We need a proton therapy treatment room: a gantry that swings the beam right round the patient, a six-axis robot couch, and the front wall and cabin that people see. The buyer is an integrator who brings the accelerator and fits our room into one hospital's vault at a time, about three a year. The beam is up to 235 MeV and must step through energies quickly, layer by layer, over a 200 x 200 mm field. The gantry turns ±180 degrees at 6 degrees a second, its beam stays within 1 mm of the isocentre, and the outlet comes to within 250 mm of it.

The first vault is poured. The beam arrives level, 1.2 m above the room's floor. The pit floor is 3.2 m below that floor, with a rear ledge at 1.71 m below. There is 9 m from isocentre to rear wall. The wall we finish is 9.5 m wide and 3.4 m high. Keep it all under 100 t and 170 l/min of cooling water; there is 400 V three-phase. The vault stays unroofed until the heavy pieces are in.

The couch carries 300 kg. Frail patients should be able to sit down on it, so about 650 mm high at its lowest. We also treat from below, so the last 1.1 m at the head end must hold no metal. Staff must be able to walk up to the patient on either side. If power or a drive fails, they must still get him out (IEC 60601-1). No cables on show around the patient, please; people are scared enough. This is a premium product: accuracy and uptime come before price. We are heavy steel fabricators. No mill of ours takes a welded frame this size, and three a year won't pay for costly moulds.

# The design

**Getting 235 MeV round inside 4.4 m**

The beam axis is 1.2 m above the floor and the pit 3.2 m below it, so everything that turns must stay within 4400 mm of the axis. That decides the magnets. Protons of 235 MeV have a rigidity of 2.35 T m. On a 1400 mm radius they need 1.68 T, about as much as I want from an iron core. At 1200 mm it would be 1.96 T, deep in saturation. At 1600 mm the field is easy, but the magnet's back would stand 2500 + 1600 + 400 = 4500 mm out and hit the pit floor. With 1400 mm it stands at 4300, or 4307 at its corners, which leaves 93 mm. Superconducting magnets would be smaller, but they bring a cryogenic plant onto a turning frame and make fast energy steps harder. I stay with copper.

One 45-degree sector lifts the beam off the axis and three bring it down to the patient. The 67 mm gap needs 1.68 x 0.067 / μ0 = 90 kA-turns. Two coils of 104 turns give 104 kA-turns at 500 A, and the rest is for the iron. The cores are stacks of bonded 1 mm low-carbon sheet, because solid iron would lag behind each energy step. We mill the stacks into 1.5-degree wedges and weld them to a steel strongback.

Below the last bend come a vacuum window, two scanning magnets and the beam monitors. The lower scanner sits 1785 mm from the isocentre. To throw the beam 100 mm aside it must bend it by 56 mrad: 0.47 T over its 280 mm. The snout's face is 520 mm from the isocentre and moves in by 300. A bumper with a switching foil covers it and gives 8 mm.

**Carrying it true without a big mill**

Held only by a rear bearing, the nozzle would hang 7.2 m in front of its support, where 0.1 mrad of tilt moves the beam by 0.7 mm. So the front runs on a ring of 2850 mm radius round the cabin, on two crane wheels 32 degrees either side of the bottom. The magnets can then swing underneath. At 300 kN each the wheels bear 2 x 300 x cos 32° = 509 kN upright, more than their share of the turning part, which is about 640 kN by estimate; the rear spherical roller bearing takes the rest. The wheel blocks are rated at 400 kN.

The girder is flame-cut S355, two 40 mm sides closed to a box by 20 mm webs. A lattice of tubes joins it to the track ring. Since nothing that size goes on a mill, nothing relies on a machined frame. Magnets and trunnions sit on 11 mm shims ground to measure, wheels and bearing housing on shims with jack screws beside them. The track is ground in place on the gantry's own bearing.

Seventeen steel slabs of about 1.18 t balance the magnets at 2270 mm from the axis. At half that radius I would need 20 t more and come up against the 100 t limit.

Two 11 kW gearmotors drive a 200-tooth gear through 40-tooth pinions, 1500:1 in all. At 6 degrees a second, 100 kN m takes 10.5 kW of the 22 installed. A balanced gantry needs a few kN m to keep turning; the surplus lets it turn during balancing with three slabs missing (3 x 11.6 kN x 2.27 m = 79 kN m). Twenty M24 screws clamp gear and trunnion to the girder. Their friction of 480 kN at 198 mm holds 95 kN m, and four 20 mm dowels take the other 25 of the 120 kN m peak.

The beam enters through a foil window on the axis, so it needs no rotary vacuum seal. Current, water and signals hang in a loop beside the gantry and wind onto a spool of 830 mm radius.

**A floor that gets out of the nozzle's way**

The cabin is an aluminium drum, 4660 mm across inside, that turns with the gantry. 1.5 m off centre there is still 2.98 m of headroom. Staff need a flat floor in it, yet the nozzle must pass below. A floor that rolls with the drum leaves gaps beside the couch. Instead a fixed steel deck ends 20 mm short of the nozzle, and behind it five leaves draw in 1360 mm under the deck. The middle one first drops 240 mm, to pass under the couch's foundation. To slide under the deck the leaves lie 25 mm below it, enough to trip on. So each deck plate is milled, before welding, into a ramp that falls 18 mm over its last 160 and leaves a step of 7. That can still catch a toe: the ramp's edge needs a bevelled rubber lip, which isn't drawn yet. Within 90 degrees of the top the floor stays shut.

**The couch arm**

An ordinary industrial arm lifts with its first long link, so it needs power or a crane to free a patient. I put the first two joints upright: they lift no weight, and once their brakes open, staff should be able to push the couch out by hand. The third joint does the lifting, and the pitch joint keeps the top level.

Patient and top centre lie 1590 mm from that joint: 300 x 9.81 x 1.59 = 4.7 kN m, plus about 2.9 for the arm itself. A 36 N m motor through 311:1 at 80% gives just over 8.9. Tilting the top outward by 20 degrees adds at least 0.6, which leaves under a tenth, so the arm's weight must be worked out part by part before release. For pitch and roll, 300 kg at 390 mm asks 1.1 kN m, or 1.7 with the top tilted by 20 degrees, and a 135 kg patient sitting on the far end 1.9; the joints give 3.0. Either of their two brakes holds 32 x 181 = 5.8 kN m.

The tight place is the base bearing. With the arm out, the patient is 3.16 m away: 9.3 kN m, and with the arm's own weight about 20.4 against a rating of 21. So the forearm tube is aluminium; in steel it would weigh 58 kg more and take the bearing to 21.6.

Link, turret and elbow are sand-cast ductile iron. The first link is two identical halves bolted together, so one pattern makes both. All six joints share one layout: hollow reducer, frameless motor, brake, and absolute rings on rotor and output. The cables run through the middle. Beyond the mounting plate the top is carried only by its carbon keel.

The visible shells are ABS, formed over simple raised tools with 1.5 degrees of draft or more; only the small guards under the wrist are sintered nylon. Most flat and singly curved panels are laser-cut aluminium.

**Building and servicing it**

Pedestals are levelled on screws and grouted first. Girder, magnets and drum join up as one and are craned in before the roof. Drives, floor, facade and robot follow. Quadrupoles are split, monitors come out through side hatches, and the covers of turret, forearm and wrist snap off.

**Against the brief**

- 235 MeV: met, 1.68 T. Fast energy steps and the 200 mm field: to be tested; the monitors' openings are 240 mm.
- ±180 degrees at 6 degrees a second: missed. One way, the loom's loop sinks from 1450 to 2790 mm below the floor, but the ledge under it lies at 1710. A guided chain round the spool must replace the loop. It must allow ±185 degrees, because the gantry creeps at 1 degree a second over the last 5 degrees at each end, and that belongs beyond 180. Past 90 degrees it waits about 40 s for the floor (24 s for the drop, 17 s for the draw).
- 1 mm at the isocentre: not shown. The sag of girder and track ring has to be worked out at every angle before release, and the beam tested on the finished gantry.
- Outlet within 250 mm: met, 220.
- Vault: met but for the loom's loop, with 93 mm over the pit floor, and 8.13 m to the end of the gearmotors. The magnets also need 4.31 m to either side of the axis and 5.51 m above the floor; the buyer has yet to give us the pit's width and the roof's height.
- Under 100 t: estimated at 90 t, to be weighed.
- Water: met, 145 l/min for 300 kW, a rise of 30 K.
- 400 V three-phase: met for the drives. The magnets' supplies aren't in the model; 300 kW means at least 430 A, and we must ask whether the hospital's connection bears it.
- 300 kg: in doubt with the top level and the load centred, where the base bearing has an estimated 3% in hand, and missed with the top tilted. With the arm out and both roll and pitch at 20 degrees, that bearing sees an estimated 21.2 kN m, 1% over. The joint needs a reducer with a stronger bearing, chosen for an off-centre load too. The second joint gets the same one, its weight counted in, so that the link's halves stay alike; their casting may have to grow.
- 650 mm: missed. The top goes down to 718, because the wrist is then almost on the floor: the pitch joint is 129 mm up, and its cover reaches 116 mm below it. The stack from pitch joint to top must lose 718 - 650 = 68 mm, first at the 75 mm force sensor. That uses up the 69 mm between mounting plate and forearm, so the top may go this low only when turned across the arm.
- Metal-free head end: met, 1280 mm.
- Access on both sides: met while the floor is shut, with a ramp down to the leaves, but missed for two people at the tip of the middle leaf, which bears one of about 135 kg. That leaf needs a lifting column that bears two there, which has to be worked out.
- Getting the patient out: batteries open the brakes, lower the top and draw back the snout; to be tested. A standby inverter stands in for a failed amplifier, but this is missed if the lifting or pitch motor itself fails, because nothing then lowers the top level: both joints need a hand drive to the rotor, which is still to be designed.
- Hidden cables: met. A cord would lie in view whenever staff draw out a hand pendant, so the pendants are cordless and charge in their holders. A safety-rated radio link carries both the stop key and the hold-to-run switch; if it fails, everything stops as if the key were pressed. Its receiver sits above the ceiling's film, and its reach into the aluminium cabin is to be tested.
- Uptime: no figure yet; it takes the lives of bearings, reducers and loom, and a list of spares.
- Cost: not costed.

Two more weak spots. The cabin's rear hub is only 660 mm behind the isocentre, so targets further than that from the top's end need the couch turned. And a heavy patient dropping onto the far end loads the roll bearing to an estimated 4.6 kN m for a moment, against a lasting 4; the reducer's maker must confirm that, or this joint gets a larger bearing.

The model that follows still lacks the loom's chain, the stronger base bearings, the lower stack under the top, the middle leaf's stronger column, the ramp's lip and the two hand drives. I won't release it until these, the roll bearing and the open points above are settled.

design.py (build123d, millimetres) builds the pieces and their assembly, and ends with product, the parts list, where each made piece names the folder of its shop programs. Its other words: bodies: what moves as one, the first standing still; joins: how the copies of a body hold; joints: a tree, each at 0 in the pose drawn; after: joints that move first; holds_by: the pair that keeps a setting, or hand, or load; stops: copies that meet at the end of a range; couples: gears, screws, belts and cables; followers: pushed along until they touch; cables: drawn only; order: each copy with the way it comes from, and how far; show: about six seconds of the product at work; stands: false if it is held, hung or bolted down; mounted: what a wall, door or bench holds; comes_out: pulls right out; carries: the load of its use; yearly: how many are made in a year; spec: the ratings, loads, sizes and flows of such a product; drives: what moves each axis; tools: tool points with their payload; unit: two parts of one bought reducer or screw. Part 1 of 8:

FILE: design.py
"""Proton therapy room: a full-turn gantry with a moving floor behind a winged facade, and a six-axis couch robot."""

from collections import defaultdict, namedtuple
from contextlib import contextmanager
from functools import cache
from math import acos, asin, atan2, cos, degrees, hypot, pi, radians, sin, sqrt, tan

from build123d import *


# ---------------------------------------------------------------- Room and facade
ISO_Z, ISO_Y = 1200, 1740  # the isocentre: height of the gantry axis, depth behind the wall
CEILING, HALF_ROOM, ROOM_DEPTH = 3400, 4750, 2440
PANEL = 4
SHELL, LINK_SHELL, NOZZLE_SHELL = 4, 5, 6
DRAFT, SEAM = 1.5, 0.3  # SEAM: the gap at a trimmed edge
ARCH_IN, ARCH_OUT, ARCH_CREST, ARCH_BACK = 2300, 2754, 105, 100
ARCH_ROUNDS = 320, 110
ARCH_SPLIT = 2 * ISO_Z
OPENING_R = ARCH_OUT + 4
LIGHT_W, LIGHT_T, LIGHT_LEAD = 30, 12, -19
FORMER_T, FORMER_SCREWS = 20, (2520, 2660)
SIDE_FORMERS, TOP_FORMERS = (-18, 18), (36, 50)
TRIM_D, TRIM_HIGH, TRIM_GLUE = 110, 50, 0.1  # a half-round moulding
WING_LINE = [(2260, CEILING), (2620, 2970, 3000), (3190, 1880, 720), (4740, 1860, 160), (4420, 930, 200), (3380, 690, 1900), (2700, 0)]
WING_SEAMS, WALL_SEAMS = (0, 700, 1900, CEILING), (0, 1200, 2400, CEILING)
RAIL_DEEP, RAIL_HIGH, TUBE_WALL, POST = 100, 50, 4, 100  # wing frames
RAIL_LEVELS, RAIL_START, HEAD_RAIL_Z, HEAD_RAIL_START = (250, 950, 2150), 2800, 3300, 1900
POST_X, FOOT_SIZE, FOOT_T, FOOT_ANCHORS = (3300, 4600), (300, 200), 12, [(-110, 0), (110, 0)]
FRAME_Y = PANEL + RAIL_DEEP
PORTAL_IN, PORTAL_OUT, PORTAL_T = 2345, 3050, 6
POD_LINE = [(3090, 1750, 75), (4620, 1750, 65), (4380, 1030, 70), (3460, 975, 230)]
POD_DEEP, POD_DRAFT, POD_EDGE, WELL_EDGE = 112, 16, 25, 13
RIM_LINE = [(3240, 1672, 30), (4520, 1672, 15), (4328, 1102, 15), (3520, 1054, 150)]
FASCIA_LINE = [(3395, 1648, 30), (4500, 1648, 8), (4331, 1144, 8), (3575, 1112, 130)]
RIM_T, FASCIA_T = 6, 4
SCREEN_AT, SCREEN_W, SCREEN_H, SCREEN_WELL, VESA = (4010, 1400), 600, 320, 45, 100
STOP_AT, STOP_HOLE = (3600, 1400), 22.5  # IEC 60947-5-1 panel hole
POD_POSTS = [(3520, 1590), (4420, 1590), (3700, 1175), (4290, 1175)]
POD_LEAD = (3950, 1300)
PENDANT_AT, HOLDER_SIZE, HOLDER_R, HOLDER_SCREWS = (2940, 1405), (90, 250, 50), 12, [(0, -90), (0, 90)]
HOLDER_LEAD, MAGNET_D, MAGNET_T, KEEPER_D, KEEPER_SUNK = (0, -45), 30, 10, 40, 2
CHARGER_L, RECEIVER_AT, RECEIVER_SIZE = 12, (600, -1250), (160, 120, 40)  # the pendants are cordless: their receiver lies above the ceiling's film
KEY_HOLE = 12  # over each hidden cover screw, with a black plug
LAMP_AT, LAMP_D, LAMP_TIER, LAMP_OFF = (4055, 2760), 70, 92, 55
OVAL_LINE = [(-2790, 0), (-2000, -1340), (-1050, -2650), (120, -3830), (1610, -4890), (2890, -5560), (3900, -5820), (4800, -5580), (5090, -4900), (4630, -3390), (3840, -1920), (2790, 0)]
OVAL_BORDER, FLOORING = 135, 2
HALO_LINE = [(2290, -TRIM_HIGH), (2290, -220, 400), (3360, -2120, 3700), (3100, -4760, 1560), (1200, -4950, 1650), (-1340, -3740, 5500), (-2410, -1080, 1750), (-2290, -330, 1500), (-2290, -TRIM_HIGH)]
HALO_D, HALO_WALL, HALO_JOINTS, FILM_T = 100, 3, (0, 3, 9, 15), 1  # the rim is bent in three lengths
WAVE_LINES = {  # the two steps of the ceiling light, with a raised field between them
    "Front wave": [(-1175, -3200), (-290, -3190, 710), (90, -2430, 190), (680, -3460, 1230), (1890, -3350, 320), (1690, -2440, 150), (2790, -3490, 700), (3170, -3465)],
    "Rear wave": [(-2285, -1060), (-1090, -1230, 3150), (-20, -2190, 180), (-40, -1070, 440), (1180, -1530, 1940), (1660, -2210, 110), (2040, -1510, 980), (2915, -1490)]}
WAVE_T, WAVE_HIGH, WAVE_JOINT = 6, 80, 9  # the rear wave is bent from two bars
CEILING_LAMP, CEILING_LAMP_Z = (1200, 600, 12), CEILING + 110
CEILING_LAMPS = [(-1300, -700), (0, -650), (1400, -750), (-1100, -1750), (300, -1850), (1700, -1800), (-200, -2900), (1400, -2950), (900, -3850)]
CEILING_RIGHT, CEILING_ROW = 5600, ROOM_DEPTH / 2
CAMERAS, SPEAKERS = [(-4050, -520), (5460, -3130)], [(-3650, -310), (4270, -1180)]
DISPLAY_LINE = [(-660, 2380, 130), (-2400, 2380, 130), (-2400, 1250, 130), (-880, 1250, 230)]
DISPLAY_T, DISPLAY_BEVEL, DISPLAY_FRAME, DISPLAY_SUNK = 90, 38, 115, 16
DISPLAY_LEAD = -1200, 1500
RESCUE_AT, RESCUE_SIZE = (3650, 850), (400, 500, 700)  # the battery cabinet behind the right wing

# ---------------------------------------------------------------- Cabin
CABIN_R, CABIN_FRONT, CABIN_BACK, LINER_T = 2330, 125, 2500, 3
LINER_ANGLE = 30
NOZZLE_WAY = [(740, 580), (850, 496), (1204, 436, 110)]  # a quarter of the liner's opening for the nozzle
RING_IN, RING_OUT, RING_T, RING_PARTS = CABIN_R + LINER_T, 2430, 12, 6  # drum frame
STRINGER, SPOKE_W, SPOKE_DEEP, SPOKE_WALL, SPOKE_FROM, SPOKE_TO, SPOKES = 60, 60, 100, 6, 180, 2415, 12
DISC_D, DISC_T, DRUM_HUB_T, DISC_CIRCLE, DISC_BOLTS = 900, 20, 40, 230, 8
LINER_SCREWS = (-11, 0, 11)  # degrees from a panel's middle: each is screwed to a ring at both ends
LINER_POST, LINER_POST_Z, LINER_STUD = 300, 2385, 35  # two posts on the nozzle's arms carry a rib over the front liner's rear edge
REAR_R, REAR_SEAM = CABIN_R - 2, 1180
PETAL_LINE = [(740, 205), (1120, 350), (1400, 590), (1780, 720), (2250, 755)]
PETAL_T, PETAL_HALO = 6, 770
HUB_R, HUB_RIM, HUB_DEEP, HUB_EDGE, HUB_T, HUB_POST_AT, HUB_POST = 660, 40, 90, 10, 10, (400, 250), 76
HUB_RING_SCREWS = (30, 60)  # degrees in each quarter, from behind
DECK_HALF, DECK_T, DECK_FROM, DECK_TO, POCKET_FROM = 1965, 20, 112, 1135, -980  # the fixed deck ends short of the nozzle's path, and covers a pocket in the room's floor
LEAVES, LEAF_GAP, LEAF_T, LEAF_FROM, LEAF_TO, LEAF_TOP = 5, 9, 10, 1110, 2486, -25  # behind it the floor is made of leaves, which draw in under it to let the nozzle pass
LEAF_TRAVEL, LEAF_SCREWS, LEAF_LEAD = 1360, [(x, y) for x in (-25, 25) for y in (-600, -200, 200, 600)], (100, -500)
LEAF_DROP, COLUMN_SIZE, COLUMN_H, RAM_HEAD, RAM_PLATE_T = 240, (120, 240, 20), 400, 120, 20  # a lifting column first lowers the middle leaf, which passes under the couch's foundation
LEAF_SPINE, SHOE_SIZE, SHOE_Y, SHOE_SCREWS = (100, 80, 6), (170, 400, 12), 840, [(x, y) for x in (-70, 70) for y in (-170, 170)]
SLIDE_BED, SLIDE_END, SLIDE_MOTOR, SLIDE_RAIL_X, SLIDE_SCREWS = 45, 30, 180, 40, (-1450, -1050, -650, -250)
BLADE_T, BLADE_H = 6, 250  # blades between the leaves carry the deck
MAT_T, LEAD_HOLE = 10, 12  # while a leaf's safety mat is trodden on, the leaves, the gantry and the snout stand still
SEAL_W, SEAL_X = 60, 1990  # rubber lips close the gap between the deck and the turning drum to 6
RAMP_L, RAMP_DROP = 160, 18  # the deck's end slopes down to the leaves
BEAM_W, BEAM_H, BEAM_WALL = 100, 200, 8

# ---------------------------------------------------------------- Nozzle: origin at the isocentre, z toward the source
NOZZLE_FOOT, NOZZLE_TOP, NOZZLE_HALF, NOZZLE_FLARE = 740, 2360, 466, 0.585
NOZZLE_DEEP, NOZZLE_BULGE, NOZZLE_PEAK, NOZZLE_EDGE, CHIN_Z, CHIN_R = 550, 6000, 1850, 120, 705, 190
BOSS_Y, BOSS_CENTRE, BOSS_TOP, BOSS_BASE, BOSS_DROP, BOSS_ROUND, BOSS_COVE = 575, 2700, (750, 1650), (840, 1830), 105, 130, 35
SHIELD_EDGE, SHIELD = (675, 1507), (645, 1429)
NOZZLE_POST_Z = (1750, 2130)
HATCH_SIZE, HATCH_DEEP, HATCH_Z, HATCH_DRAFT, HATCH_EDGE, HATCH_WELL_EDGE, HATCH_LID = (1220, 740, 170), 45, 1290, 52, 30, 16, (1030, 560, 80)
FLANK_HALF, FLANK_TOP = 250, 2080  # no router takes a shell to cut the hatches' openings: they lie in flat flanks between the two shells
HATCH_GRIP = 190, 52, 30  # the finger recess under the lip at its lower end
HATCH_SEAM = 1  # its rim stands clear of the flank, and the posts alone carry it
HATCH_WAY, HATCH_POST_AT, BRACKET_W, BRACKET_T = (700, 420, 40), (400, 85), 60, 12
STUD_BALL, STUD_NECK, STUD_BALL_Z, STUD_THREAD, CLIP_D, CLIP_H = 8, 6, 9, 11, 24, 14  # covers that show no screw snap onto ball studs with bonded clips
FLOOR_T, ARM_FOOT, ARM_FOOT_HALF = 6, 716, 200
COLLAR_SIZE, COLLAR_DEEP, COLLAR_DRAFT = (780, 560, 150), 125, 12
COLLAR_POSTS = [(-305, 0), (305, 0)]
SNOUT, SNOUT_R, SNOUT_WALL, SNOUT_FACE, SNOUT_TOP, SNOUT_TRAVEL = 400, 50, 8, 520, 1220, 300
HEAD_T, CYLINDER_Y, BEAM_WAY = 15, 255, 260
TOUCH_T, SLOT_FLOOR_T, SLOT_T, SNOUT_FOOT_T, SNOUT_SCREWS = 12, 6, 25, 10, [(x, y) for x in (-184, 184) for y in (-140, 0, 140)]
SHIFTER, SHIFTER_T, SHIFTER_PLAY, SHIFTER_GRIP = 340, 24, 1, (140, 45)  # it is slid in for shallow fields only
LATCH_Y, LATCH_PIN, LATCH_TRAVEL, SWITCH_AT, TOUCH_LEAD, HEAD_LEAD = 70, 6, 8, (135, -179), (184, -70), (165, 165)
SWITCH_SIZE, SWITCH_SCREWS, SWITCH_AXIS, SWITCH_TRAVEL, SWITCH_SPARE = (30, 14, 18), [(-10, 0), (10, 0)], -12, 2, 1  # the shifter's leading edge trips it 0.8 before home, where the latch's nose is in its notch
TOUCH_FOIL, TOUCH_WELL = (340, 0.3), 14  # a switching foil spans the beam's window; the bumper gives 8, and the snout stops within 2
GUIDE_Z, GUIDE_FROM, GUIDE_SCREWS, GUIDE_HIGH = 1140, 760, range(790, 1220, 80), 55  # ISO 12090-1, size 35
SHELF_T, SHELF_DEEP, SHELF_Z, SHELF_SCREW_Y = 25, 596, (1270, 1620, 1945), 220
NOZZLE_WEB_T, NOZZLE_WEB_Z, NOZZLE_WEB_SCREWS = 15, (760, 2480), (800, 1000, 1200, 1400, 1600, 1900, 2300, 2440)  # two webs close the arms to a box
WEB_WAY, WEB_WAY_Z, ARM_WAY = (420, 160, 30), (1120, 1375, 1780, 2105), (380, 165, 20)  # the chambers are drawn out through an arm and its hatch
UNIT_SIZE, UNIT_SCREWS = (420, 360), [(x, y) for x in (-150, 150) for y in (-150, 150)]
MONITOR_T, HELIUM_T, SCANNER_T, FIELD = 50, 150, 280, 240
SCANNER_TURNS = 90, 0  # the lower scanning magnet sweeps the beam along y, the upper along x
DUCT_D, DUCT_WALL, DUCT_GAP, DUCT_FLANGE, DUCT_SCREWS = 110, 3, 2.5, (320, 130, 8), [(x, y) for x in (-145, 145) for y in (-45, 45)]  # helium carries the beam from the window through both scanning magnets
WINDOW_SIZE, WINDOW_T, WINDOW_HIGH = 340, 32, 140

# ---------------------------------------------------------------- Gantry, all of it: a plate's x is the room's y, its y the height over the axis
RHO, EXIT_R, SECTOR = 1400, 2500, 45  # 1.68 T at 235 MeV; one sector bends the beam off the axis, three bend it down
YOKE_HALF, POLE_HALF, LEG_W, POLE_GAP, COIL_WINDOW, WINDOW_R = 355, 95, 150, 67, 199, 11  # the H-shaped core, parted in the beam's plane
PACK_ANGLE, PACK_GLUE = 1.5, 0.1  # it is fanned from wedge-shaped packs of bonded laminations, 1 thick and low in carbon; a pack is drawn as one solid
BACK_HALF, BACK_T, TIE_D, TIE_ANGLES, MOUNT_OFF = 400, 25, 40, (4, 22.5, 41), 200  # each half core is welded to a strongback, and ties draw the halves together
TIE_SHORT = 1  # a tie ends short of the second strongback, so that its screws clamp the legs
PACK_STOCK, PACK_EDGE = 50, 20  # the stack before it is cut to a wedge; its stacking holes lie so far in
END_FIELD = PACK_ANGLE  # the core ends so far short, as its field reaches half a gap beyond it
COIL_W, COIL_T, COIL_PLAY = 104, 62, 3  # 2 x 104 turns give 1.68 T at 500 A with the iron's saturation, and bear 700 A
BED_W, BED_T, BED_ANGLE = 90, 6, 40
COIL_PACKER, PACKER_GLUE = (170, 30, 2.5), 0.1  # glass-epoxy strips, dressed to suit, block the long crown coils against the core's legs
MAGNET_MOUNT_ANGLES, SPACER_ANGLES, SPACER_T = (8, 37), (7.5, 20, 37.5), 12
SHIM_T, MAGNET_SHIM, SMALL_SHIM, PACKER = 11, (50, 250), (25, 70), (100, 1000)  # each shim is ground to suit when the beam line is surveyed onto the trunnions' axis
GIRDER_IN, GIRDER_T, GIRDER_FRONT, GIRDER_BACK, SPINE_HALF, SPINE_SEAMS = 260, 40, 3050, 8520, 500, (4700, 6450)
CROWN_R, KNEE_END, STRUT_END, POST_FOOT, ARM_HALF, STRUT_HALF = 1730, 1200, 3300, 4150, 300, 300
BULKHEAD_T, BOX_T, BOX_L, WEIGHT_BOX_L, BOX_SLOT = 80, 20, 1425, 1200, (420, 120, 50)  # webs close the girder to a box, which carries the magnets when it lies on its side
POST_FRONT, POST_BACK, DECK_WEBS, KEEL_WEBS = 3150, 3850, 2, 3
QUAD_AT, QUAD_SIZE, QUAD_BOLT = (600, 1500, 2200, 2900, 3600), (440, 300), 170
QUAD_CLAMP, STEERER_AT, STEERER_SIZE, STEERER_BORE = (195, 60), (1850, 3200), (250, 120), 124
QUAD_LEAD = 24  # 2 x 35 mm2, rated 90 C: it bears 185 A in free air
PIPE_D, PIPE_WALL, PIPE_PLAY, PIPE_JOINT, PIPE_END, PIPE_INSET = 60.3, 2, 0.2, 8340, 9170, 10
BELLOWS_FROM, BELLOWS_L, BELLOWS_D = 160, 100, 76
Conflat = namedtuple("Conflat", "d t circle bolt bolts seat bore")
PIPE_CF, PUMP_CF = Conflat(113.5, 17.5, 92.2, 8, 8, 82.5, 63.6), Conflat(70, 12.7, 58.7, 6, 6, 48.3, 37)  # ISO 3669, DN63 CF and DN40 CF
PUMP_AT, PUMP_SIZE, PUMP_PORT, PUMP_FACE, FOOT_BOLT = 1050, 130, 25, 95, 45
TAIL_GUIDE_R, TAIL_GUIDE_T, TAIL_GUIDE_CIRCLE = 97, 10, 172
WEIGHT_FROM, WEIGHT_W, WEIGHT_H, WEIGHT_T, WEIGHT_R, WEIGHTS_INSIDE, WEIGHTS_OUTSIDE = 3130, 1240, 1020, 100, 2270, 5, 6
WEIGHT_L, WEIGHT_BACK = 1480, 30  # the slabs reach back past their arms, and stand clear of the cage ring's welds
TIE_RODS = [(x, y) for x in (-450, 450) for y in (-430, 0, 430)]
TRACK_IN, TRACK_R, TRACK_T, TRACK_Y, TRACK_PARTS = 2550, 2850, 200, 700, 8  # the gantry's front runs on a ring round the drum, so that the magnets can swing underneath
CAGE_RING_T, CAGE_TUBE, CAGE_FROM, CAGE_BAYS, CAGE_NODE, STAY_ANGLE = 150, (160, 160, 10), 7, 16, 2.2, 26  # a lattice of tubes, all round from one side of the girder to the other, joins that ring to a second one; two stays lead on to the rear bulkhead
WHEEL_D, WHEEL_W, WHEEL_ANGLE, WHEEL_AXLE, WHEEL_HIGH = 630, 160, 32, 160, 370  # two wheels carry 300 kN each
WHEEL_FOOT, WHEEL_BOLTS, WHEEL_WEB_Y, WHEEL_SOLE_OUT = (900, 300, 40), [(x, y) for x in (-400, 400) for y in (-40, 40)], 100, 700
TRUNNION = {"flange": (450, 60), "shoulder": (340, 110), "journal": (300, 240), "bore": 150, "circle": 396, "bolts": 20, "dowels": 4}  # M24 at 240 kN each: friction alone bears 480 kN
SPIGOT_D, SPIGOT_L, PILOT_PLAY = 240, 150, 0.06  # the trunnion's spigot passes shim and gear, and bears in the bulkhead's ground bore
DOWEL_D, DOWEL_DEEP = 20, 40
DISC_DOWEL, SCALE_DOWEL, SCALE_SIZE, SCALE_CIRCLE = (16, 40), (6, 20), (596, 700, 8), 620  # dowels, reamed in one jig, centre the ground brake disc on the trunnion and the scale on the disc
PAD_GAP, PAD_T, READ_HEAD_FLOAT = 0.5, 4, 2  # the caliper's pads float 2 either way to follow the disc; slots set the read head's gap
HOUSING_H, HOUSING_W, HOUSING_FOOT, HOUSING_BOLTS = 330, 200, (900, 80), [(x, y) for x in (-380, 380) for y in (-50, 50)]
HOUSING_SLOT, JACK_BLOCK, JACK_X, JACK_Z, HEAVY_WASHER_T = 4, (100, 90, 50), 470, 31, 6  # shims under the housings and jack screws beside them set the axis by the last 3
WHEEL_JACK_Y, WHEEL_CAP_OUT = 80, 90  # the wheel's cap reaches further outward, where two jack screws take the wheel's thrust
PIT, DEEP_PIT, WEB_W, WEB_T, CAP_T, SOLE_SIZE, REAR_SOLE_SIZE = -1710, -3200, 1240, 40, 50, (1600, 700), (1600, 1240)  # the rear pedestal stands on a ledge of the pit
BRACE_FOOT = 600  # side plates close the rear pedestal to a box, and brace the gantry along its axis
SOLE_ANCHOR_IN, SOLE_ANCHOR_L, ANCHOR_HOLE, ANCHOR_WASHER = 60, 300, 50, (100, 20)  # wide holes under plate washers take 10 of the building's error
GROUT, LEVELLER_L = 40, 110  # each pedestal is levelled on four screws, then grouted
MODULE, GEAR_TEETH, PINION_TEETH, GEAR_T, BACKLASH, DRIVE_ANGLE = 6, 200, 40, 100, 0.25, 36
DRIVE_NOSE, DRIVE_FLANGE, DRIVE_CIRCLE, DRIVE_SCREWS, DRIVE_SHAFT, PINION_BORE = 280, 380, 335, 12, 100, 145
ECCENTRIC, ECCENTRIC_D, ECCENTRIC_SEAT, DRIVE_HOLE = 2, 300, 60, 22  # turning its sleeve moves a pinion 2 into or out of the mesh
HAND_HOLE = 360, 200, 80, 0, -840  # a tommy bar reaches the sleeves through it
CALIPER_BOLTS, JUNCTION_BOLTS = [(-70, -520), (70, -520)], [(-150, -1130), (150, -1130)]
TERMINAL_FROM, TERMINAL_TO, TERMINAL_H, TERMINAL_BOLTS, GLAND_AT = 7870, 8430, 270, (8020, 8360), (-640, -330)
STAY_WAY, STAY_NOTCH = 200, 240  # the spool's cheeks and the terminal box are notched for the stays
SPOOL_R, SPOOL_RIM, SPOOL_WALL, SPOOL_CHEEK_T, SPOOL_GAP = 830, 80, 5, 6, 32  # the loom comes out through a gap of so many degrees
SPOOL_BAR, SPOOL_BAR_IN, SPOOL_SCREWS = (30, 20), 5, (-220, 0, 220)  # each half of the drum is screwed to two bars, so many degrees from its ends, and comes off for the terminal box
LOOP_X, LOOP_TOP, LOOP_BOTTOM = 1560, -900, -2650  # the hanging loop rises and falls by 1340

# ---------------------------------------------------------------- Couch robot
J1_Y, LINK, OFFSET, FOREARM, ARM_Z = -230, 1280, 400, 1200, 520
PLATE_D, PLATE_T, ANCHOR_CIRCLE = 620, 30, 500
CONNECTOR_Y, CONNECTOR_Z, CONNECTOR_SIZE, CONNECTOR_SCREWS = 200, -70, (170, 90, 90), (-70, 70)  # on a deck blade, reached from the pocket
LINK_Z, LINK_SPLIT, LINK_TOP, LINK_BOTTOM = 169, 120, 290, 29
LINK_R, LINK_EDGE, NECK_ROUND = (330, 310), 18, 8  # of the covers, at J1 and at J2
CROWN_IN, CROWN_WAIST, CROWN_SWEEP, CROWN_SLOPE, CROWN_ROUND = (118, 17), (-700, -1030), 1000, 36, 24  # the top's edge draws in by an S toward J1, and the scoop falls away from it
BELLY_R, BELLY_SLOPE, BELLY_ROUND, BASE_DRUM_Z, LINK_NECK, LINK_LIP = (235, 215), 50, 40, 8, 219, 8
TUB_R, CAST_WALL, DECK, BEAM_HALF, BEAM_HIGH, SPLICE_HALF, SPLICE_T = 198, 20, 25, 150, 90, 195, 35
SPLICE_X, SPLICE_Z, LINK_CLAMPS = 171, (27, 63), [(-70, 550), (70, 550)]  # the link is cast in halves
LINK_POSTS = [(s * x, y) for s in (-1, 1) for x, y in ((40, 480), (105, 395))]  # its covers part on the middle and draw off sideways
TUB_LID_D, TUB_LID_T, TUB_RING_T, TUB_GASKET_T, TUB_CIRCLE, COVER_PAD = 392, 5, 20, 1, 372, (50, 860)
TURRET_R, TURRET_SPREAD, TURRET_FRONT, TURRET_HEM = 190, 12.5, 320, LINK_TOP + 3
TURRET_PEAK, TURRET_CROWN, TURRET_EDGE, TURRET_CHIN = (540, 715), 1800, 28, (325, 55)  # the chin rises from this radius at the hem, at this angle from upright
SKIRT_LINE = [(304, 270), (302, 314, 14), (200, 385, 170), (178, 540)]
SHROUD_T, SHROUD_HALF, SHROUD_ANGLE, SHROUD_TILT = 2, 135, 196, 15
NOSE_R, NOSE_HALF, SEAT_X, TURRET_FOOT, TURRET_BACK, TURRET_SOLE = 165, 106, 110, (-115, 130), 160, 30
TURRET_POSTS, TURRET_CLAMPS, SOLE_CLAMP_CIRCLE = [(200, 112), (195, 250)], [(-50, 90), (60, 130), (250, 75), (160, 225)], 186
ELBOW_BARREL = 268, 180, 14  # half width, radius, corner
FOREARM_ROWS = [(0, 266, 179, 68), (190, 266, 173, 64), (470, 215, 160, 116), (900, 137, 140, 129)]  # along, half width, half height, corner
FOREARM_END, FOREARM_DRAFT, FOREARM_NOTCH, BARREL_CUT, FOREARM_POSTS = 870, 2.5, (116, 40), 178, (410, 690)
SCOOP_LINE, SCOOP_DEEP, SCOOP_DRAFT = [(25, 85, 40), (630, 55, 45)], 12, 60  # the tapering hollow in each side: along it from the barrel, half height, corner
CAP_D, BEZEL_D, CAP_T_ELBOW = 292, 318, 5
EAR_R, EAR_T, EAR_HOLE, ELBOW_FACE, ELBOW_BACK, ELBOW_R, PAD = 125, 30, 72, 240, 190, 140, 5
TUBE_D, TUBE_ID, TUBE_FLANGE, TUBE_CIRCLE, TUBE_SPIGOT, TUBE_PORT = 224, 170, (276, 25), 247, (200, 5), 340
SPIGOT_PLAY = 0.25
TUBE_WINDOW, TUBE_WINDOW_Y = (120, 110, 15), 770
ROLL_FACE, ROLL_FLANGE, WRIST_R, WRIST_HALF, WRIST_WEB = 200, (236, 30), 112, 25, 95
COLLAR_STEPS = [(268, 50), (244, 100)]
BARREL_D, BARREL_ID, BARREL_CIRCLE, STUB_ID = 220, 186, 203, 150  # the stub's bore passes J5's motor plug, 16 x 45, with 2 to spare
CHEEK_T, CHEEK_HALF, CHEEK_TOP, CHEEK_SHOULDER, CHEEK_PORT, SLOT_DEEP = 28, 110, 211, (86, 45), 128, 14  # the shoulder: half width and corner
YOKE_BOTTOM, YAW_SEAT, YOKE_BORE, YOKE_PILOT, NECK_D, NECK_FLARE, YOKE_END, YOKE_BOW = 150, 265, 156, 20, 218, 40, 72, (150, 170)
CHEEK_BOLTS = [(y, z) for y in (-56, -26, 26, 56) for z in (166, 196)]
YOKE_DOWEL, YOKE_DOWELS = (16, 50), [(-41, 181), (41, 181)]  # they key the drive cheek to the yoke against J5's torque
LID_WALL, LID_PLAY, LID_DRAFT, LID_EDGE, LID_STUDS = 3, 3, 3, 22, [(-50, 112), (50, 112)]
FLANGE_D, FLANGE_T, FLANGE_CIRCLE, SENSOR_T = 200, 30, 160, 75  # ISO 9409-1-160-6-M10
FLANGE_RECESS, SENSOR_SPIGOT = (100, 8), 6
GUARD_T, GUARD_RIM, GUARD_FLOOR, GUARD_KNEE, GUARD_SCREWS = 2.5, 14, 114, 30, [(-55, 138), (55, 138)]  # it shuts in J6's board and cables
GUARD_INSERT = (5, 8)  # heat-set insert M4
MOUNT_HALF, MOUNT_FROM, MOUNT_TO, MOUNT_T = 225, -630, 160, 20  # from here on, y counts from J6
COUPLER_SIZE, COUPLER_Y, COUPLER_DEEP, COUPLER_DRAFT, COUPLER_POSTS = (300, 540, 60), -125, 125, 3, [(-70, -290), (70, -290)]
CARRIER_SIZE, CARRIER_Y, CARRIER_DRAFT, CARRIER_RAKE, CARRIER_SEAM = (516, 1750, 35), 220, 6, 35, 20
SPAR_W, SPAR_H, SPAR_WALL, SPAR_X, SPAR_FROM, SPAR_TO, SPAR_BOLTS = 60, 80, 5, 190, -620, MOUNT_TO, (-570, -230, 110)
KEEL_HALF, KEEL_TO = 155, 1000  # beyond the mounting plate only the top's carbon keel carries, and the beam meets no metal
SLEEVE_D, SLEEVE_HOLE = 20, 20.5  # sleeves take the top's screws through the carrier and the hollow spars
TOP_L, TOP_W, TOP_T, TOP_FROM, INDEX_PITCH = 2100, 530, 30, -660, 140

# Joint units: z runs from the reducer's input face through the motor
Motor = namedtuple("Motor", "name stator bore housing flange circle socket")
Gear = namedtuple("Gear", "name d seat length bolt circle bolts out out_bolt out_circle out_bolts ratio kg motor brakes")
ARM_MOTOR = Motor("Arm", 160, 128, 178, 212, 196, 72)
WRIST_MOTOR = Motor("Wrist", 133, 102, 150, 174, 162, 65)
BASE_GEAR = Gear("Base", 400, 350, 90, 16, 316, 12, 280, 16, 140, 12, 201, 75, ARM_MOTOR, 1)
LIFT_GEAR = Gear("Lift", 325, 300, 110, 12, 270, 12, 236, 16, 180, 12, 311, 57, ARM_MOTOR, 2)
WRIST_GEAR = Gear("Wrist", 220, 220, 85, 10, 198, 8, 170, 12, 144, 12, 181, 20, WRIST_MOTOR, 1)
TILT_GEAR = WRIST_GEAR._replace(brakes=2)  # roll and pitch can tip the patient: either brake alone holds 5.8 kN m
PROUD, PILOT_D, PILOT_H, INPUT_L, FIT, PRESS = 8, 80, 5, 24, 0.1, 0.02
STATOR_Z, STATOR_L, END_WALL, HOUSING_L, MOTOR_FLANGE_T = 4, 60, 66, 78, 10
SHAFT_D, SHAFT_END, SHAFT_BORE, RING_SEAT = 80, 62, 48, 60
OUTPUT_RING_D, MOTOR_RING_D, OUTPUT_TRACKS, MOTOR_TRACKS = 66, 86, (27, 30.6), (36.7, 40.7)  # the radii of each ring's nonius and master track
ROTOR_BEARING, CHEEK_BEARING = (65, 85, 10), (160, 200, 20)  # 61813 and 61832
TUBE_BEARING, TUBE_SEAL = (45, 55, 6), (52, 4)  # a 61709 centres the cable tube under its encoder ring; a lip seal keeps the grease in the reducer
KEY = 6, 6, 16
BRAKE_D, BRAKE_L, BRAKE_CIRCLE = 112, 24, 101
BOARD_D, BOARD_BORE, BOARD_T, BOARD_GAP, BOARD_PLUGS, PLUG_R = 112, 42, 1.6, 12, (40, -65), 52
BOARD_SLOT, BOARD_SLOT_AT = 10, 245  # the loom slips out through it
CABLE_TUBE, CABLE_BORE, TUBE_SEAT, TUBE_STEP, RING_H = 45, 40, 44, 40, 10.6

# ---------------------------------------------------------------- Sizes that follow
X, Y, Z = Vector(1, 0, 0), Vector(0, 1, 0), Vector(0, 0, 1)
LOW = (Align.CENTER, Align.CENTER, Align.MIN)
J2_Y = J1_Y - LINK
J3_Y = J2_Y + OFFSET
WRIST_Y = J3_Y + FOREARM
J1_SEAT = PLATE_T + BASE_GEAR.length
SEAT_DROP, LINK_POST, BELLY_POST = LINK_Z - J1_SEAT, LINK_TOP - LINK_SHELL - LINK_Z - BEAM_HIGH, LINK_Z - BEAM_HIGH - LINK_BOTTOM - LINK_SHELL
TURRET_Z = LINK_Z + SEAT_DROP + BASE_GEAR.length
NOSE = (OFFSET, ARM_Z - TURRET_Z)
EAR_X = SEAT_X + LIFT_GEAR.length
ROLL_SEAT = FOREARM - ROLL_FACE - WRIST_GEAR.length
CHEEK_X = WRIST_HALF + WRIST_GEAR.length
FLANGE_Z = ARM_Z + YAW_SEAT + WRIST_GEAR.length
MOUNT_Z = FLANGE_Z + FLANGE_T + SENSOR_T
SPAR_Z = MOUNT_Z + MOUNT_T + SHELL
TOP_Z = SPAR_Z + SPAR_H
CROWN = Vector(ISO_Y + RHO, EXIT_R)  # the centre of the large bend
DOWN_LINE, ACROSS_LINE = Vector(1, -1).normalized(), Vector(1, 1).normalized()
DRIFT = (EXIT_R + RHO * ACROSS_LINE.Y - RHO * (1 - ACROSS_LINE.Y)) / ACROSS_LINE.Y
ENTRY = CROWN + ACROSS_LINE * 2 * RHO + DOWN_LINE * DRIFT  # the centre of the first bend
GIRDER_OUT, MAGNET_HALF = GIRDER_IN + GIRDER_T, GIRDER_IN - SHIM_T
CORE_HALF = MAGNET_HALF - BACK_T
DRIFT_FROM = BELLOWS_FROM + BELLOWS_L
WINDOW_Z = SHELF_Z[2] + SHELF_T + SCANNER_T
SLOT_Z = SNOUT_FACE + TOUCH_T + SLOT_FLOOR_T
SNOUT_FROM = SLOT_Z + SLOT_T + SNOUT_FOOT_T
SPINE_ENDS, BOX_FROM = (GIRDER_FRONT, *SPINE_SEAMS, GIRDER_BACK), GIRDER_FRONT + SHIM_T + BULKHEAD_T
TRUNNION_L = sum(TRUNNION[k][1] for k in ("flange", "shoulder", "journal"))
JOURNAL_MID = TRUNNION_L - TRUNNION["journal"][1] / 2
BEARING_Y = GIRDER_BACK + GEAR_T + JOURNAL_MID
WHEEL_X, WHEEL_Z = polar(TRACK_R + WHEEL_D / 2, WHEEL_ANGLE - 90)
WHEEL_WEB_H = round(ISO_Z + WHEEL_Z - WHEEL_HIGH - SHIM_T - CAP_T - WEB_T - GROUT - DEEP_PIT, 2)
WEB_TOP, WEB_BOTTOM = -HOUSING_H - SHIM_T - CAP_T, PIT + GROUT + WEB_T - ISO_Z
MESH = MODULE * (GEAR_TEETH + PINION_TEETH) / 2
DRIVES = [(s * MESH * sin(radians(DRIVE_ANGLE)), -MESH * cos(radians(DRIVE_ANGLE))) for s in (-1, 1)]
DRIVE_SEATS = [(x - s * ECCENTRIC * cos(radians(DRIVE_ANGLE)), z - ECCENTRIC * sin(radians(DRIVE_ANGLE))) for s, (x, z) in zip((-1, 1), DRIVES)]
DRIVE_FACE = BEARING_Y + HOUSING_W / 2
PINION_Y = GIRDER_BACK + 4
LEAF_PITCH, LEAF_MID, LEAF_Z = 2 * DECK_HALF / LEAVES, (LEAF_FROM + LEAF_TO) / 2, LEAF_TOP - MAT_T - LEAF_T
LINER_RIB_Y = ISO_Y - ARM_HALF - NOZZLE_WEB_T - LINER_POST
ROOM_FLOOR = Vector(0, 0, SOLE_ANCHOR_L - ANCHOR_WASHER[1] - WEB_T - GROUT - DEEP_PIT)  # heights count from the room's floor, which lies this far over the feet of the anchors in the pit

# ================================================================ Holes, outlines and other shared features
PITCH = {3: 0.5, 4: 0.7, 5: 0.8, 6: 1, 8: 1.25, 10: 1.5, 12: 1.75, 16: 2, 20: 2.5, 24: 3}
CLEAR = {3: 3.4, 4: 4.5, 5: 5.5, 6: 6.6, 8: 9, 10: 11, 12: 13.5, 16: 17.5, 20: 22, 24: 25}
HEAD = {3: (5.5, 2.5), 4: (7, 3), 5: (8.5, 4), 6: (10, 5), 8: (13, 6), 10: (16, 8), 12: (18, 10), 16: (24, 14), 20: (30, 17), 24: (36, 19)}
COUNTERBORE = {4: 8, 5: 10, 6: 11, 8: 15, 10: 18, 12: 20, 16: 26, 20: 33}
COUNTERSUNK = {6: 6.72, 8: 8.96, 10: 11.2, 12: 13.44, 16: 16.8}  # the head's radius, ISO 10642
Drilling = namedtuple("Drilling", "at along d depth tap thread seat sunk cone reamed", defaults=(0, 0, 0, 0, 0, False))


def polar(r, angle):
    return r * cos(radians(angle)), r * sin(radians(angle))


def circle_of(d, count, first=0.0):
    return [polar(d / 2, first + 360 * k / count) for k in range(count)]


def at_z(points, z):
    return [Vector(a, b, z) for a, b in points]


def at_x(points, x):
    return [Vector(x, a, b) for a, b in points]


def at_y(points, y):
    return [Vector(a, y, b) for a, b in points]


def plain(d, points, along, depth, reamed=False):
    return [Drilling(Vector(p), along, d, depth, reamed=reamed) for p in points]


def cleared(m, points, along, through, sunk=0, cone=False):
    """Clearance holes; counterbored so deep, or countersunk."""
    return [Drilling(Vector(p), along, CLEAR[m], through + 1, seat=COUNTERBORE[m] if sunk else 0, sunk=sunk, cone=round(2 * COUNTERSUNK[m] + 0.3, 1) if cone else 0) for p in points]


def tapped(m, points, along, thread, through=False):
    """Tapped holes; a blind one is drilled three pitches deeper than its thread."""
    thread += 2 * PITCH[m] * through
    return [Drilling(Vector(p), along, m - PITCH[m], thread + (2 if through else 3) * PITCH[m], m, thread) for p in points]


def on_side(side, holes):
    """The holes as they are, or with side -1 their mirror images."""
    return [h._replace(at=Vector(side * h.at.X, h.at.Y, h.at.Z), along=Vector(side * h.along.X, h.along.Y, h.along.Z)) for h in holes]


def moved_holes(holes, plane):
    return [h._replace(at=plane.from_local_coords(h.at), along=plane.from_local_coords(h.along) - plane.origin) for h in holes]


def drilled(holes):
    """The room that the drills, taps and counterbores leave."""
    rooms = []
    for h in holes:
        r = h.d / 2
        mouth = [(h.seat / 2, -3), (h.seat / 2, h.sunk), (r, h.sunk)] if h.seat else [(h.cone / 2, -3), (h.cone / 2, 0), (r, h.cone / 2 - r)] if h.cone else [(h.tap / 2, -3), (h.tap / 2, h.thread), (r, h.thread)] if h.tap else [(r, -3)]
        outline = Wire.make_polygon([(a, 0, b) for a, b in [(0, -3), *mouth, (r, h.depth), (0, h.depth + 0.6 * r)]])
        rooms.append(Solid.revolve(Face(outline), 360, Axis.Z).moved(Plane(h.at, z_dir=h.along).location))
    return rooms


def rounded_line(corners, closed=True):
    """Lines and arcs through corners (x, y) or (x, y, radius)."""
    points, stops = [Vector(c[0], c[1]) for c in corners], []
    for k, p in enumerate(points):
        if len(corners[k]) < 3:
            stops.append([p])
            continue
        a, b, r = (points[k - 1] - p).normalized(), (points[(k + 1) % len(points)] - p).normalized(), corners[k][2]
        half = acos(a.dot(b)) / 2
        stops.append([p + a * (r / tan(half)), p + (a + b).normalized() * (r / sin(half) - r), p + b * (r / tan(half))])
    edges = []
    for k, stop in enumerate(stops):
        edges += [Edge.make_three_point_arc(*stop)] if len(stop) == 3 else []
        if closed or k + 1 < len(stops):
            edges.append(Edge.make_line(stop[-1], stops[(k + 1) % len(stops)][0]))
    return edges


def outline(corners, inset=0.0):
    """A face inside such corners, facing up."""
    area = sum(p[0] * q[1] - p[1] * q[0] for p, q in zip(corners, [*corners[1:], corners[0]]))
    wire = Wire(rounded_line(corners if area > 0 else corners[::-1]))
    face = Face(wire.offset_2d(-inset, kind=Kind.INTERSECTION) if inset else wire)
    return face if face.normal_at().Z > 0 else -face


def oblong(w, h, r, x=0.0, y=0.0):
    return [(x + i * w / 2, y + j * h / 2, r) for i, j in ((-1, -1), (1, -1), (1, 1), (-1, 1))]


def between(x0, x1, y0, y1):
    return outline([(x0, y0), (x1, y0), (x1, y1), (x0, y1)])


def room(x0, x1, y0, y1, z0, z1):
    return Solid.make_box(x1 - x0, y1 - y0, z1 - z0, Plane((x0, y0, z0)))


def disc(r, x=0.0, y=0.0):
    return Face(Wire.make_circle(r, Plane((x, y, 0))))


def sector(r0, r1, angle, first=0.0):
    arcs = [Edge.make_three_point_arc(*(polar(r, first + angle * k / 2) for k in range(3))) for r in (r0, r1) if r]
    sides = [Edge.make_line(polar(r0, a), polar(r1, a)) for a in (first, first + angle)]
    face = Face(Wire(arcs + sides))
    return face if face.normal_at().Z > 0 else -face


def two_circles(r0, y0, r1, y1):
    """The outline round two circles on the y axis."""
    lean, way = degrees(asin((r0 - r1) / (y1 - y0))), 1 if y1 > y0 else -1
    dx, dy = polar(1, lean)
    ends = [Edge.make_three_point_arc((r * dx, y + r * dy), (0, y + s * r), (-r * dx, y + r * dy)) for r, y, s in ((r0, y0, -way), (r1, y1, way))]
    face = Face(Wire(ends + [Edge.make_line((s * r0 * dx, y0 + r0 * dy), (s * r1 * dx, y1 + r1 * dy)) for s in (1, -1)]))
    return face if face.normal_at().Z > 0 else -face


def plate(face, thickness, holes=(), windows=()):
    """A flat piece on z = 0."""
    with BuildPart() as part:
        with BuildSketch():
            add(face)
            if windows:
                add(list(windows), mode=Mode.SUBTRACT)
        extrude(amount=thickness)
        if holes:
            add(drilled(holes), mode=Mode.SUBTRACT)
    return part.part


def turned(profile, holes=()):
    """A round piece about z, from its half section (radius, z)."""
    with BuildPart() as part:
        with BuildSketch(Plane.XZ):
            add(outline(profile))
        revolve(axis=Axis.Z)
        if holes:
            add(drilled(holes), mode=Mode.SUBTRACT)
    return part.part


def ring(bore, d, z0, z1, holes=()):
    return turned([(bore / 2, z0), (d / 2, z0), (d / 2, z1), (bore / 2, z1)], holes)


def box_tube(w, h, wall, length, holes=(), r=0):
    """A length of hollow section along z."""
    r = r or 2 * wall
    return plate(outline(oblong(w, h, r)), length, holes, [outline(oblong(w, h, r), wall)])


def rolled_sheet(inside, thickness, angle, y0, y1, holes=()):
    """Rolled about the y axis, its middle on top."""
    with BuildPart() as part:
        with BuildSketch(Plane.XZ.offset(-y0)):
            add(sector(inside, inside + thickness, angle, 90 - angle / 2))
        extrude(amount=y0 - y1)
        if holes:
            add(drilled(holes), mode=Mode.SUBTRACT)
    return part.part


def bent_bar(line, w, h):
    """Flat bar, bent along a line on z = 0."""
    path = Wire(line)
    with BuildPart() as part:
        with BuildSketch(Plane(line[0] @ 0, x_dir=Z.cross(line[0] % 0), z_dir=line[0] % 0)):
            Rectangle(w, h)
        sweep(path=path)
    return part.part


def pipe(line, d=PIPE_D, wall=PIPE_WALL):
    with BuildPart() as part:
        with BuildSketch(Plane(line[0] @ 0, z_dir=line[0] % 0)):
            Circle(d / 2)
            Circle(d / 2 - wall, mode=Mode.SUBTRACT)
        sweep(path=Wire(line))
    return part.part


def tray_body(corners, deep, draft, edge, wall, below=0):
    """The outside of a tray that stands on z = 0, or with a wall its inside; below: what is trimmed off."""
    with BuildPart() as part:
        extrude(outline(corners, wall / cos(radians(draft)) - below * tan(radians(draft))).moved(Pos(0, 0, -below)), amount=below + deep - wall, taper=draft)
        fillet(part.edges().group_by(Axis.Z)[-1], edge - wall)
    return part.part


def shell_of(body, trim=None, holes=(), cuts=(), wall=SHELL):
    """A formed cover: its body less the same body inside the wall, trimmed."""
    with BuildPart() as part:
        add(body(0))
        if trim:
            add(trim, mode=Mode.INTERSECT)
        add(body(wall), mode=Mode.SUBTRACT)
        if holes or cuts:
            add([*drilled(holes), *cuts], mode=Mode.SUBTRACT)
    return part.part


# ================================================================ Facade: a panel's x is the room's x, its y the height
@cache
def arch_section(wall):
    lean = tan(radians(2.6)) * (ARCH_CREST + ARCH_BACK)
    corners = [(ARCH_IN - lean, -2 * ARCH_BACK - ARCH_CREST), (ARCH_OUT + lean, -2 * ARCH_BACK - ARCH_CREST), (ARCH_OUT - lean, ARCH_CREST, ARCH_ROUNDS[1]), (ARCH_IN + lean, ARCH_CREST, ARCH_ROUNDS[0])]
    return outline(corners, wall)


@cache
def arch_body(wall):
    """The arch about its own centre, its crest toward +z."""
    with BuildPart() as part:
        with BuildSketch(Plane.XZ):
            add(arch_section(wall))
        revolve(axis=Axis.Z)
    return part.part.rotate(Axis.Z, -90)


def make_arch_side():
    return shell_of(arch_body, room(0, 3000, SEAM - ISO_Z, ARCH_SPLIT - ISO_Z - SEAM, -ARCH_BACK, 200))


def make_arch_top_right():
    return shell_of(arch_body, room(0, 3000, ARCH_SPLIT - ISO_Z, CEILING - ISO_Z - SEAM, -ARCH_BACK, 200))


def make_arch_top_left():
    return mirror(make_arch_top_right(), Plane.YZ)


FORMER_HOLES = tapped(8, [(r, -FRAME_Y, FORMER_T / 2) for r in FORMER_SCREWS], Y, 24)


def make_arch_former():
    return plate(arch_section(SHELL + 0.1) & between(0, 3000, -FRAME_Y, 200), FORMER_T, FORMER_HOLES)


def portal_holes(angles):
    return cleared(8, at_z([polar(r, a) for a in angles for r in FORMER_SCREWS], PORTAL_T), -Z, PORTAL_T)


def make_portal_side():
    return plate((disc(PORTAL_OUT) - disc(PORTAL_IN)) & between(0, 4000, -ISO_Z, ARCH_SPLIT - ISO_Z), PORTAL_T, portal_holes(SIDE_FORMERS))


def make_portal_top():
    return plate((disc(PORTAL_OUT) - disc(PORTAL_IN)) & between(0, 4000, ARCH_SPLIT - ISO_Z, CEILING - ISO_Z), PORTAL_T, portal_holes(TOP_FORMERS))


def make_arch_light():
    return plate((disc(OPENING_R + LIGHT_W) - disc(OPENING_R)) & between(0, 4000, FLOORING - ISO_Z, CEILING - ISO_Z), LIGHT_T)

def facade_panel(wing, row, holes=()):
    """One row of the wing, inside the trim's middle line, or of the wall outside it."""
    inside, seams = outline([*WING_LINE, (0, 0), (0, CEILING)], SEAM * wing), WING_SEAMS if wing else WALL_SEAMS
    band = between(0, HALF_ROOM, seams[row] + SEAM, seams[row + 1]) - disc(OPENING_R, 0, ISO_Z)
    return plate(band & inside if wing else band - inside, PANEL, holes)


HOLDER_AT = [(PENDANT_AT[0] + x, PENDANT_AT[1] + y) for x, y in HOLDER_SCREWS]
WING_HOLES = cleared(6, at_z(POD_POSTS + HOLDER_AT, PANEL), -Z, PANEL) + plain(25, at_z([POD_LEAD], PANEL), -Z, PANEL + 1) + plain(12, at_z([(PENDANT_AT[0], PENDANT_AT[1] + HOLDER_LEAD[1])], PANEL), -Z, PANEL + 1)
LAMP_SCREWS = [(LAMP_AT[0] + x, LAMP_AT[1] - 30) for x in (-18, 18)]
LAMP_HOLES = cleared(5, at_z(LAMP_SCREWS, PANEL), -Z, PANEL) + plain(10, at_z([(LAMP_AT[0], LAMP_AT[1] - 30)], PANEL), -Z, PANEL + 1)


LIGHT_FEED = Vector(polar(OPENING_R + LIGHT_W / 2, LIGHT_LEAD)) + Y * ISO_Z


def make_wing_foot():
    return facade_panel(True, 0, plain(8, [LIGHT_FEED], Z, PANEL + 1))


def make_wing_middle():
    return facade_panel(True, 1, WING_HOLES)


def make_wing_head():
    return facade_panel(True, 2)


def make_wall_foot():
    return facade_panel(False, 0)


def make_wall_middle():
    return facade_panel(False, 1)


def make_wall_head():
    return facade_panel(False, 2)


def make_lamp_wall():
    return facade_panel(False, 2, LAMP_HOLES)


def make_side_wall():
    return plate(between(0, ROOM_DEPTH, 0, CEILING / 3), PANEL)


def make_display_wall():
    return plate(between(0, ROOM_DEPTH, 0, CEILING / 3), PANEL, windows=[disc(10, -DISPLAY_LEAD[0], DISPLAY_LEAD[1] - CEILING / 3)])


@cache
def trim_body(wall):
    """It runs on past the floor and the ceiling, where it is trimmed."""
    ends = [Vector(*p[:2]) + (Vector(*p[:2]) - Vector(*q[:2])).normalized() * 2 * TRIM_D for p, q in (WING_LINE[:2], WING_LINE[:-3:-1])]
    line = rounded_line([tuple(ends[0])[:2], *WING_LINE[1:-1], tuple(ends[1])[:2]], closed=False)
    with BuildPart() as part:
        with BuildSketch(Plane(ends[0] + Z * (TRIM_HIGH - TRIM_D / 2), x_dir=-Z, z_dir=line[0] % 0)):
            Circle(TRIM_D / 2 - wall)
        sweep(path=Wire(line))
    return part.part


def make_wing_trim():
    return shell_of(trim_body, room(0, HALF_ROOM, FLOORING + SEAM, CEILING - SEAM, TRIM_GLUE, TRIM_D))


def make_wing_trim_left():
    return mirror(make_wing_trim(), Plane.YZ)


def make_wing_rail():
    return box_tube(RAIL_DEEP, RAIL_HIGH, TUBE_WALL, HALF_ROOM - RAIL_START)


def make_head_rail():
    return box_tube(RAIL_DEEP, RAIL_HIGH, TUBE_WALL, HALF_ROOM - HEAD_RAIL_START)


def make_wing_post():
    return box_tube(POST, POST, TUBE_WALL, CEILING - FOOT_T)


FOOT_HOLES = cleared(16, at_z(FOOT_ANCHORS, FOOT_T), -Z, FOOT_T)


def make_post_foot():
    return plate(outline(oblong(*FOOT_SIZE, 15)), FOOT_T, FOOT_HOLES)


@cache
def pod_body(wall):
    """The right console, with the well for its screen."""
    well = tray_body(oblong(SCREEN_W + 44, SCREEN_H + 44, 32), SCREEN_WELL + 10, 6, 6, -wall)
    with BuildPart() as part:
        add(tray_body(POD_LINE, POD_DEEP, POD_DRAFT, POD_EDGE, wall, 30))
        add(well.moved(Location((*SCREEN_AT, POD_DEEP + 10), (180, 0, 0))), mode=Mode.SUBTRACT)
        fillet(part.faces().filter_by(Plane.XY).sort_by(Axis.Z)[-1].inner_wires()[0].edges(), WELL_EDGE - wall)
    return part.part


VESA_AT = [(SCREEN_AT[0] + x, SCREEN_AT[1] + y) for x, y, _ in oblong(VESA, VESA, 0)]  # VESA MIS-D 100
POD_HOLES = cleared(6, at_z(POD_POSTS, POD_DEEP), -Z, SHELL) + cleared(4, at_z(VESA_AT, POD_DEEP - SCREEN_WELL), -Z, SHELL) + plain(STOP_HOLE, at_z([STOP_AT], POD_DEEP), -Z, SHELL + 1) + plain(25, at_z([POD_LEAD], POD_DEEP - SCREEN_WELL), -Z, SHELL + 1)


def make_console_right():
    return shell_of(pod_body, room(0, HALF_ROOM, 0, CEILING, SEAM, POD_DEEP + 1), POD_HOLES)


def make_console_left():
    return mirror(make_console_right(), Plane.YZ)


def console_windows():
    return [outline(oblong(SCREEN_W + 2, SCREEN_H + 2, 3, *SCREEN_AT)), disc(STOP_HOLE / 2 + 2, *STOP_AT)]


def make_console_light_rim():
    return plate(outline(RIM_LINE), RIM_T, windows=console_windows() + [disc(11, *p) for p in POD_POSTS])


def make_console_fascia():
    return plate(outline(FASCIA_LINE), FASCIA_T, windows=console_windows() + [disc(KEY_HOLE / 2, *p) for p in POD_POSTS])


HOLDER_HOLES = cleared(6, at_z(HOLDER_SCREWS, HOLDER_SIZE[2]), -Z, HOLDER_SIZE[2], 15) + plain(12, at_z([HOLDER_LEAD], HOLDER_SIZE[2]), -Z, HOLDER_SIZE[2] + 1)
HOLDER_SEATS = (KEEPER_D / 2 + 0.15, KEEPER_SUNK), (MAGNET_D / 2 + 0.05, KEEPER_SUNK + MAGNET_T)  # the pendant's steel disc hangs in the first, the magnet sits in the second


def make_pendant_holder():
    with BuildPart() as part:
        add(plate(outline(oblong(*HOLDER_SIZE[:2], HOLDER_R)), HOLDER_SIZE[2], HOLDER_HOLES))
        for r, deep in HOLDER_SEATS:
            with BuildSketch(Plane.XY.offset(HOLDER_SIZE[2])):
                Circle(r)
            extrude(amount=-deep, mode=Mode.SUBTRACT)
    return part.part


# ---------------------------------------------------------------- Floor and ceiling
@cache
def oval(border):
    """The floor's oval, or its inside, up to the wall."""
    edge = Edge.make_spline([Vector(p) for p in OVAL_LINE])
    points = [edge @ (k / 60) + Z.cross(edge % (k / 60)) * border for k in range(61)]
    ends = [points[-k] - (edge % k) * (points[-k].Y / (edge % k).Y) for k in (0, 1)]
    return Face(Wire([Edge.make_spline([ends[0], *points[1:-1], ends[1]]), Edge.make_line(*ends[::-1])]))


def make_floor_field():
    sill = between(-DECK_HALF, DECK_HALF, -1, DECK_FROM - 1)
    arch_feet = [between(s * DECK_HALF, s * (sqrt((OPENING_R + LIGHT_W) ** 2 - ISO_Z**2) + 2), -ARCH_CREST - 2, 1) for s in (-1, 1)]
    return plate(oval(OVAL_BORDER + SEAM) + sill - arch_feet, FLOORING, windows=[disc(PLATE_D / 2 + 2, 0, J1_Y)])


def make_floor_border():
    return plate(oval(0) - oval(OVAL_BORDER), FLOORING)


def halo(inset):
    """The ceiling light, so far inside its rim's middle line."""
    return outline([(HALO_LINE[0][0], HALO_D), *HALO_LINE[1:-1], (HALO_LINE[-1][0], HALO_D)], inset)


def behind_wave(name, inset):
    first, *corners, last = WAVE_LINES[name]
    left, right = (tuple(2 * Vector(p) - Vector(q[:2]))[:2] for p, q in ((first, corners[0]), (last, corners[-1])))
    return outline([(-HALF_ROOM, left[1] + HALO_D), left, *corners, right, (HALF_ROOM, 2 * HALO_D), (-HALF_ROOM, 2 * HALO_D)], inset)


def make_ceiling_diffuser_a():
    return plate((halo(HALO_D / 2 + SEAM) & behind_wave("Rear wave", WAVE_T / 2)) - between(-HALF_ROOM, HALF_ROOM, 0, HALO_D), FILM_T)


def make_ceiling_diffuser_b():
    return plate((halo(0) & behind_wave("Front wave", -WAVE_T / 2)) - behind_wave("Rear wave", WAVE_T / 2), FILM_T)


def make_ceiling_diffuser_c():
    return plate(halo(HALO_D / 2 + SEAM) - behind_wave("Front wave", -WAVE_T / 2), FILM_T)


def wave_line(name):
    return rounded_line(WAVE_LINES[name], closed=False)


def make_front_wave():
    return bent_bar(wave_line("Front wave"), WAVE_T, WAVE_HIGH)


def make_rear_wave():
    return bent_bar(wave_line("Rear wave")[:WAVE_JOINT], WAVE_T, WAVE_HIGH)


def make_rear_wave_end():
    return bent_bar(wave_line("Rear wave")[WAVE_JOINT:], WAVE_T, WAVE_HIGH)


def halo_line(k):
    return rounded_line(HALO_LINE, closed=False)[HALO_JOINTS[k]:HALO_JOINTS[k + 1]]


def make_ceiling_rim():
    return pipe(halo_line(0), HALO_D, HALO_WALL)
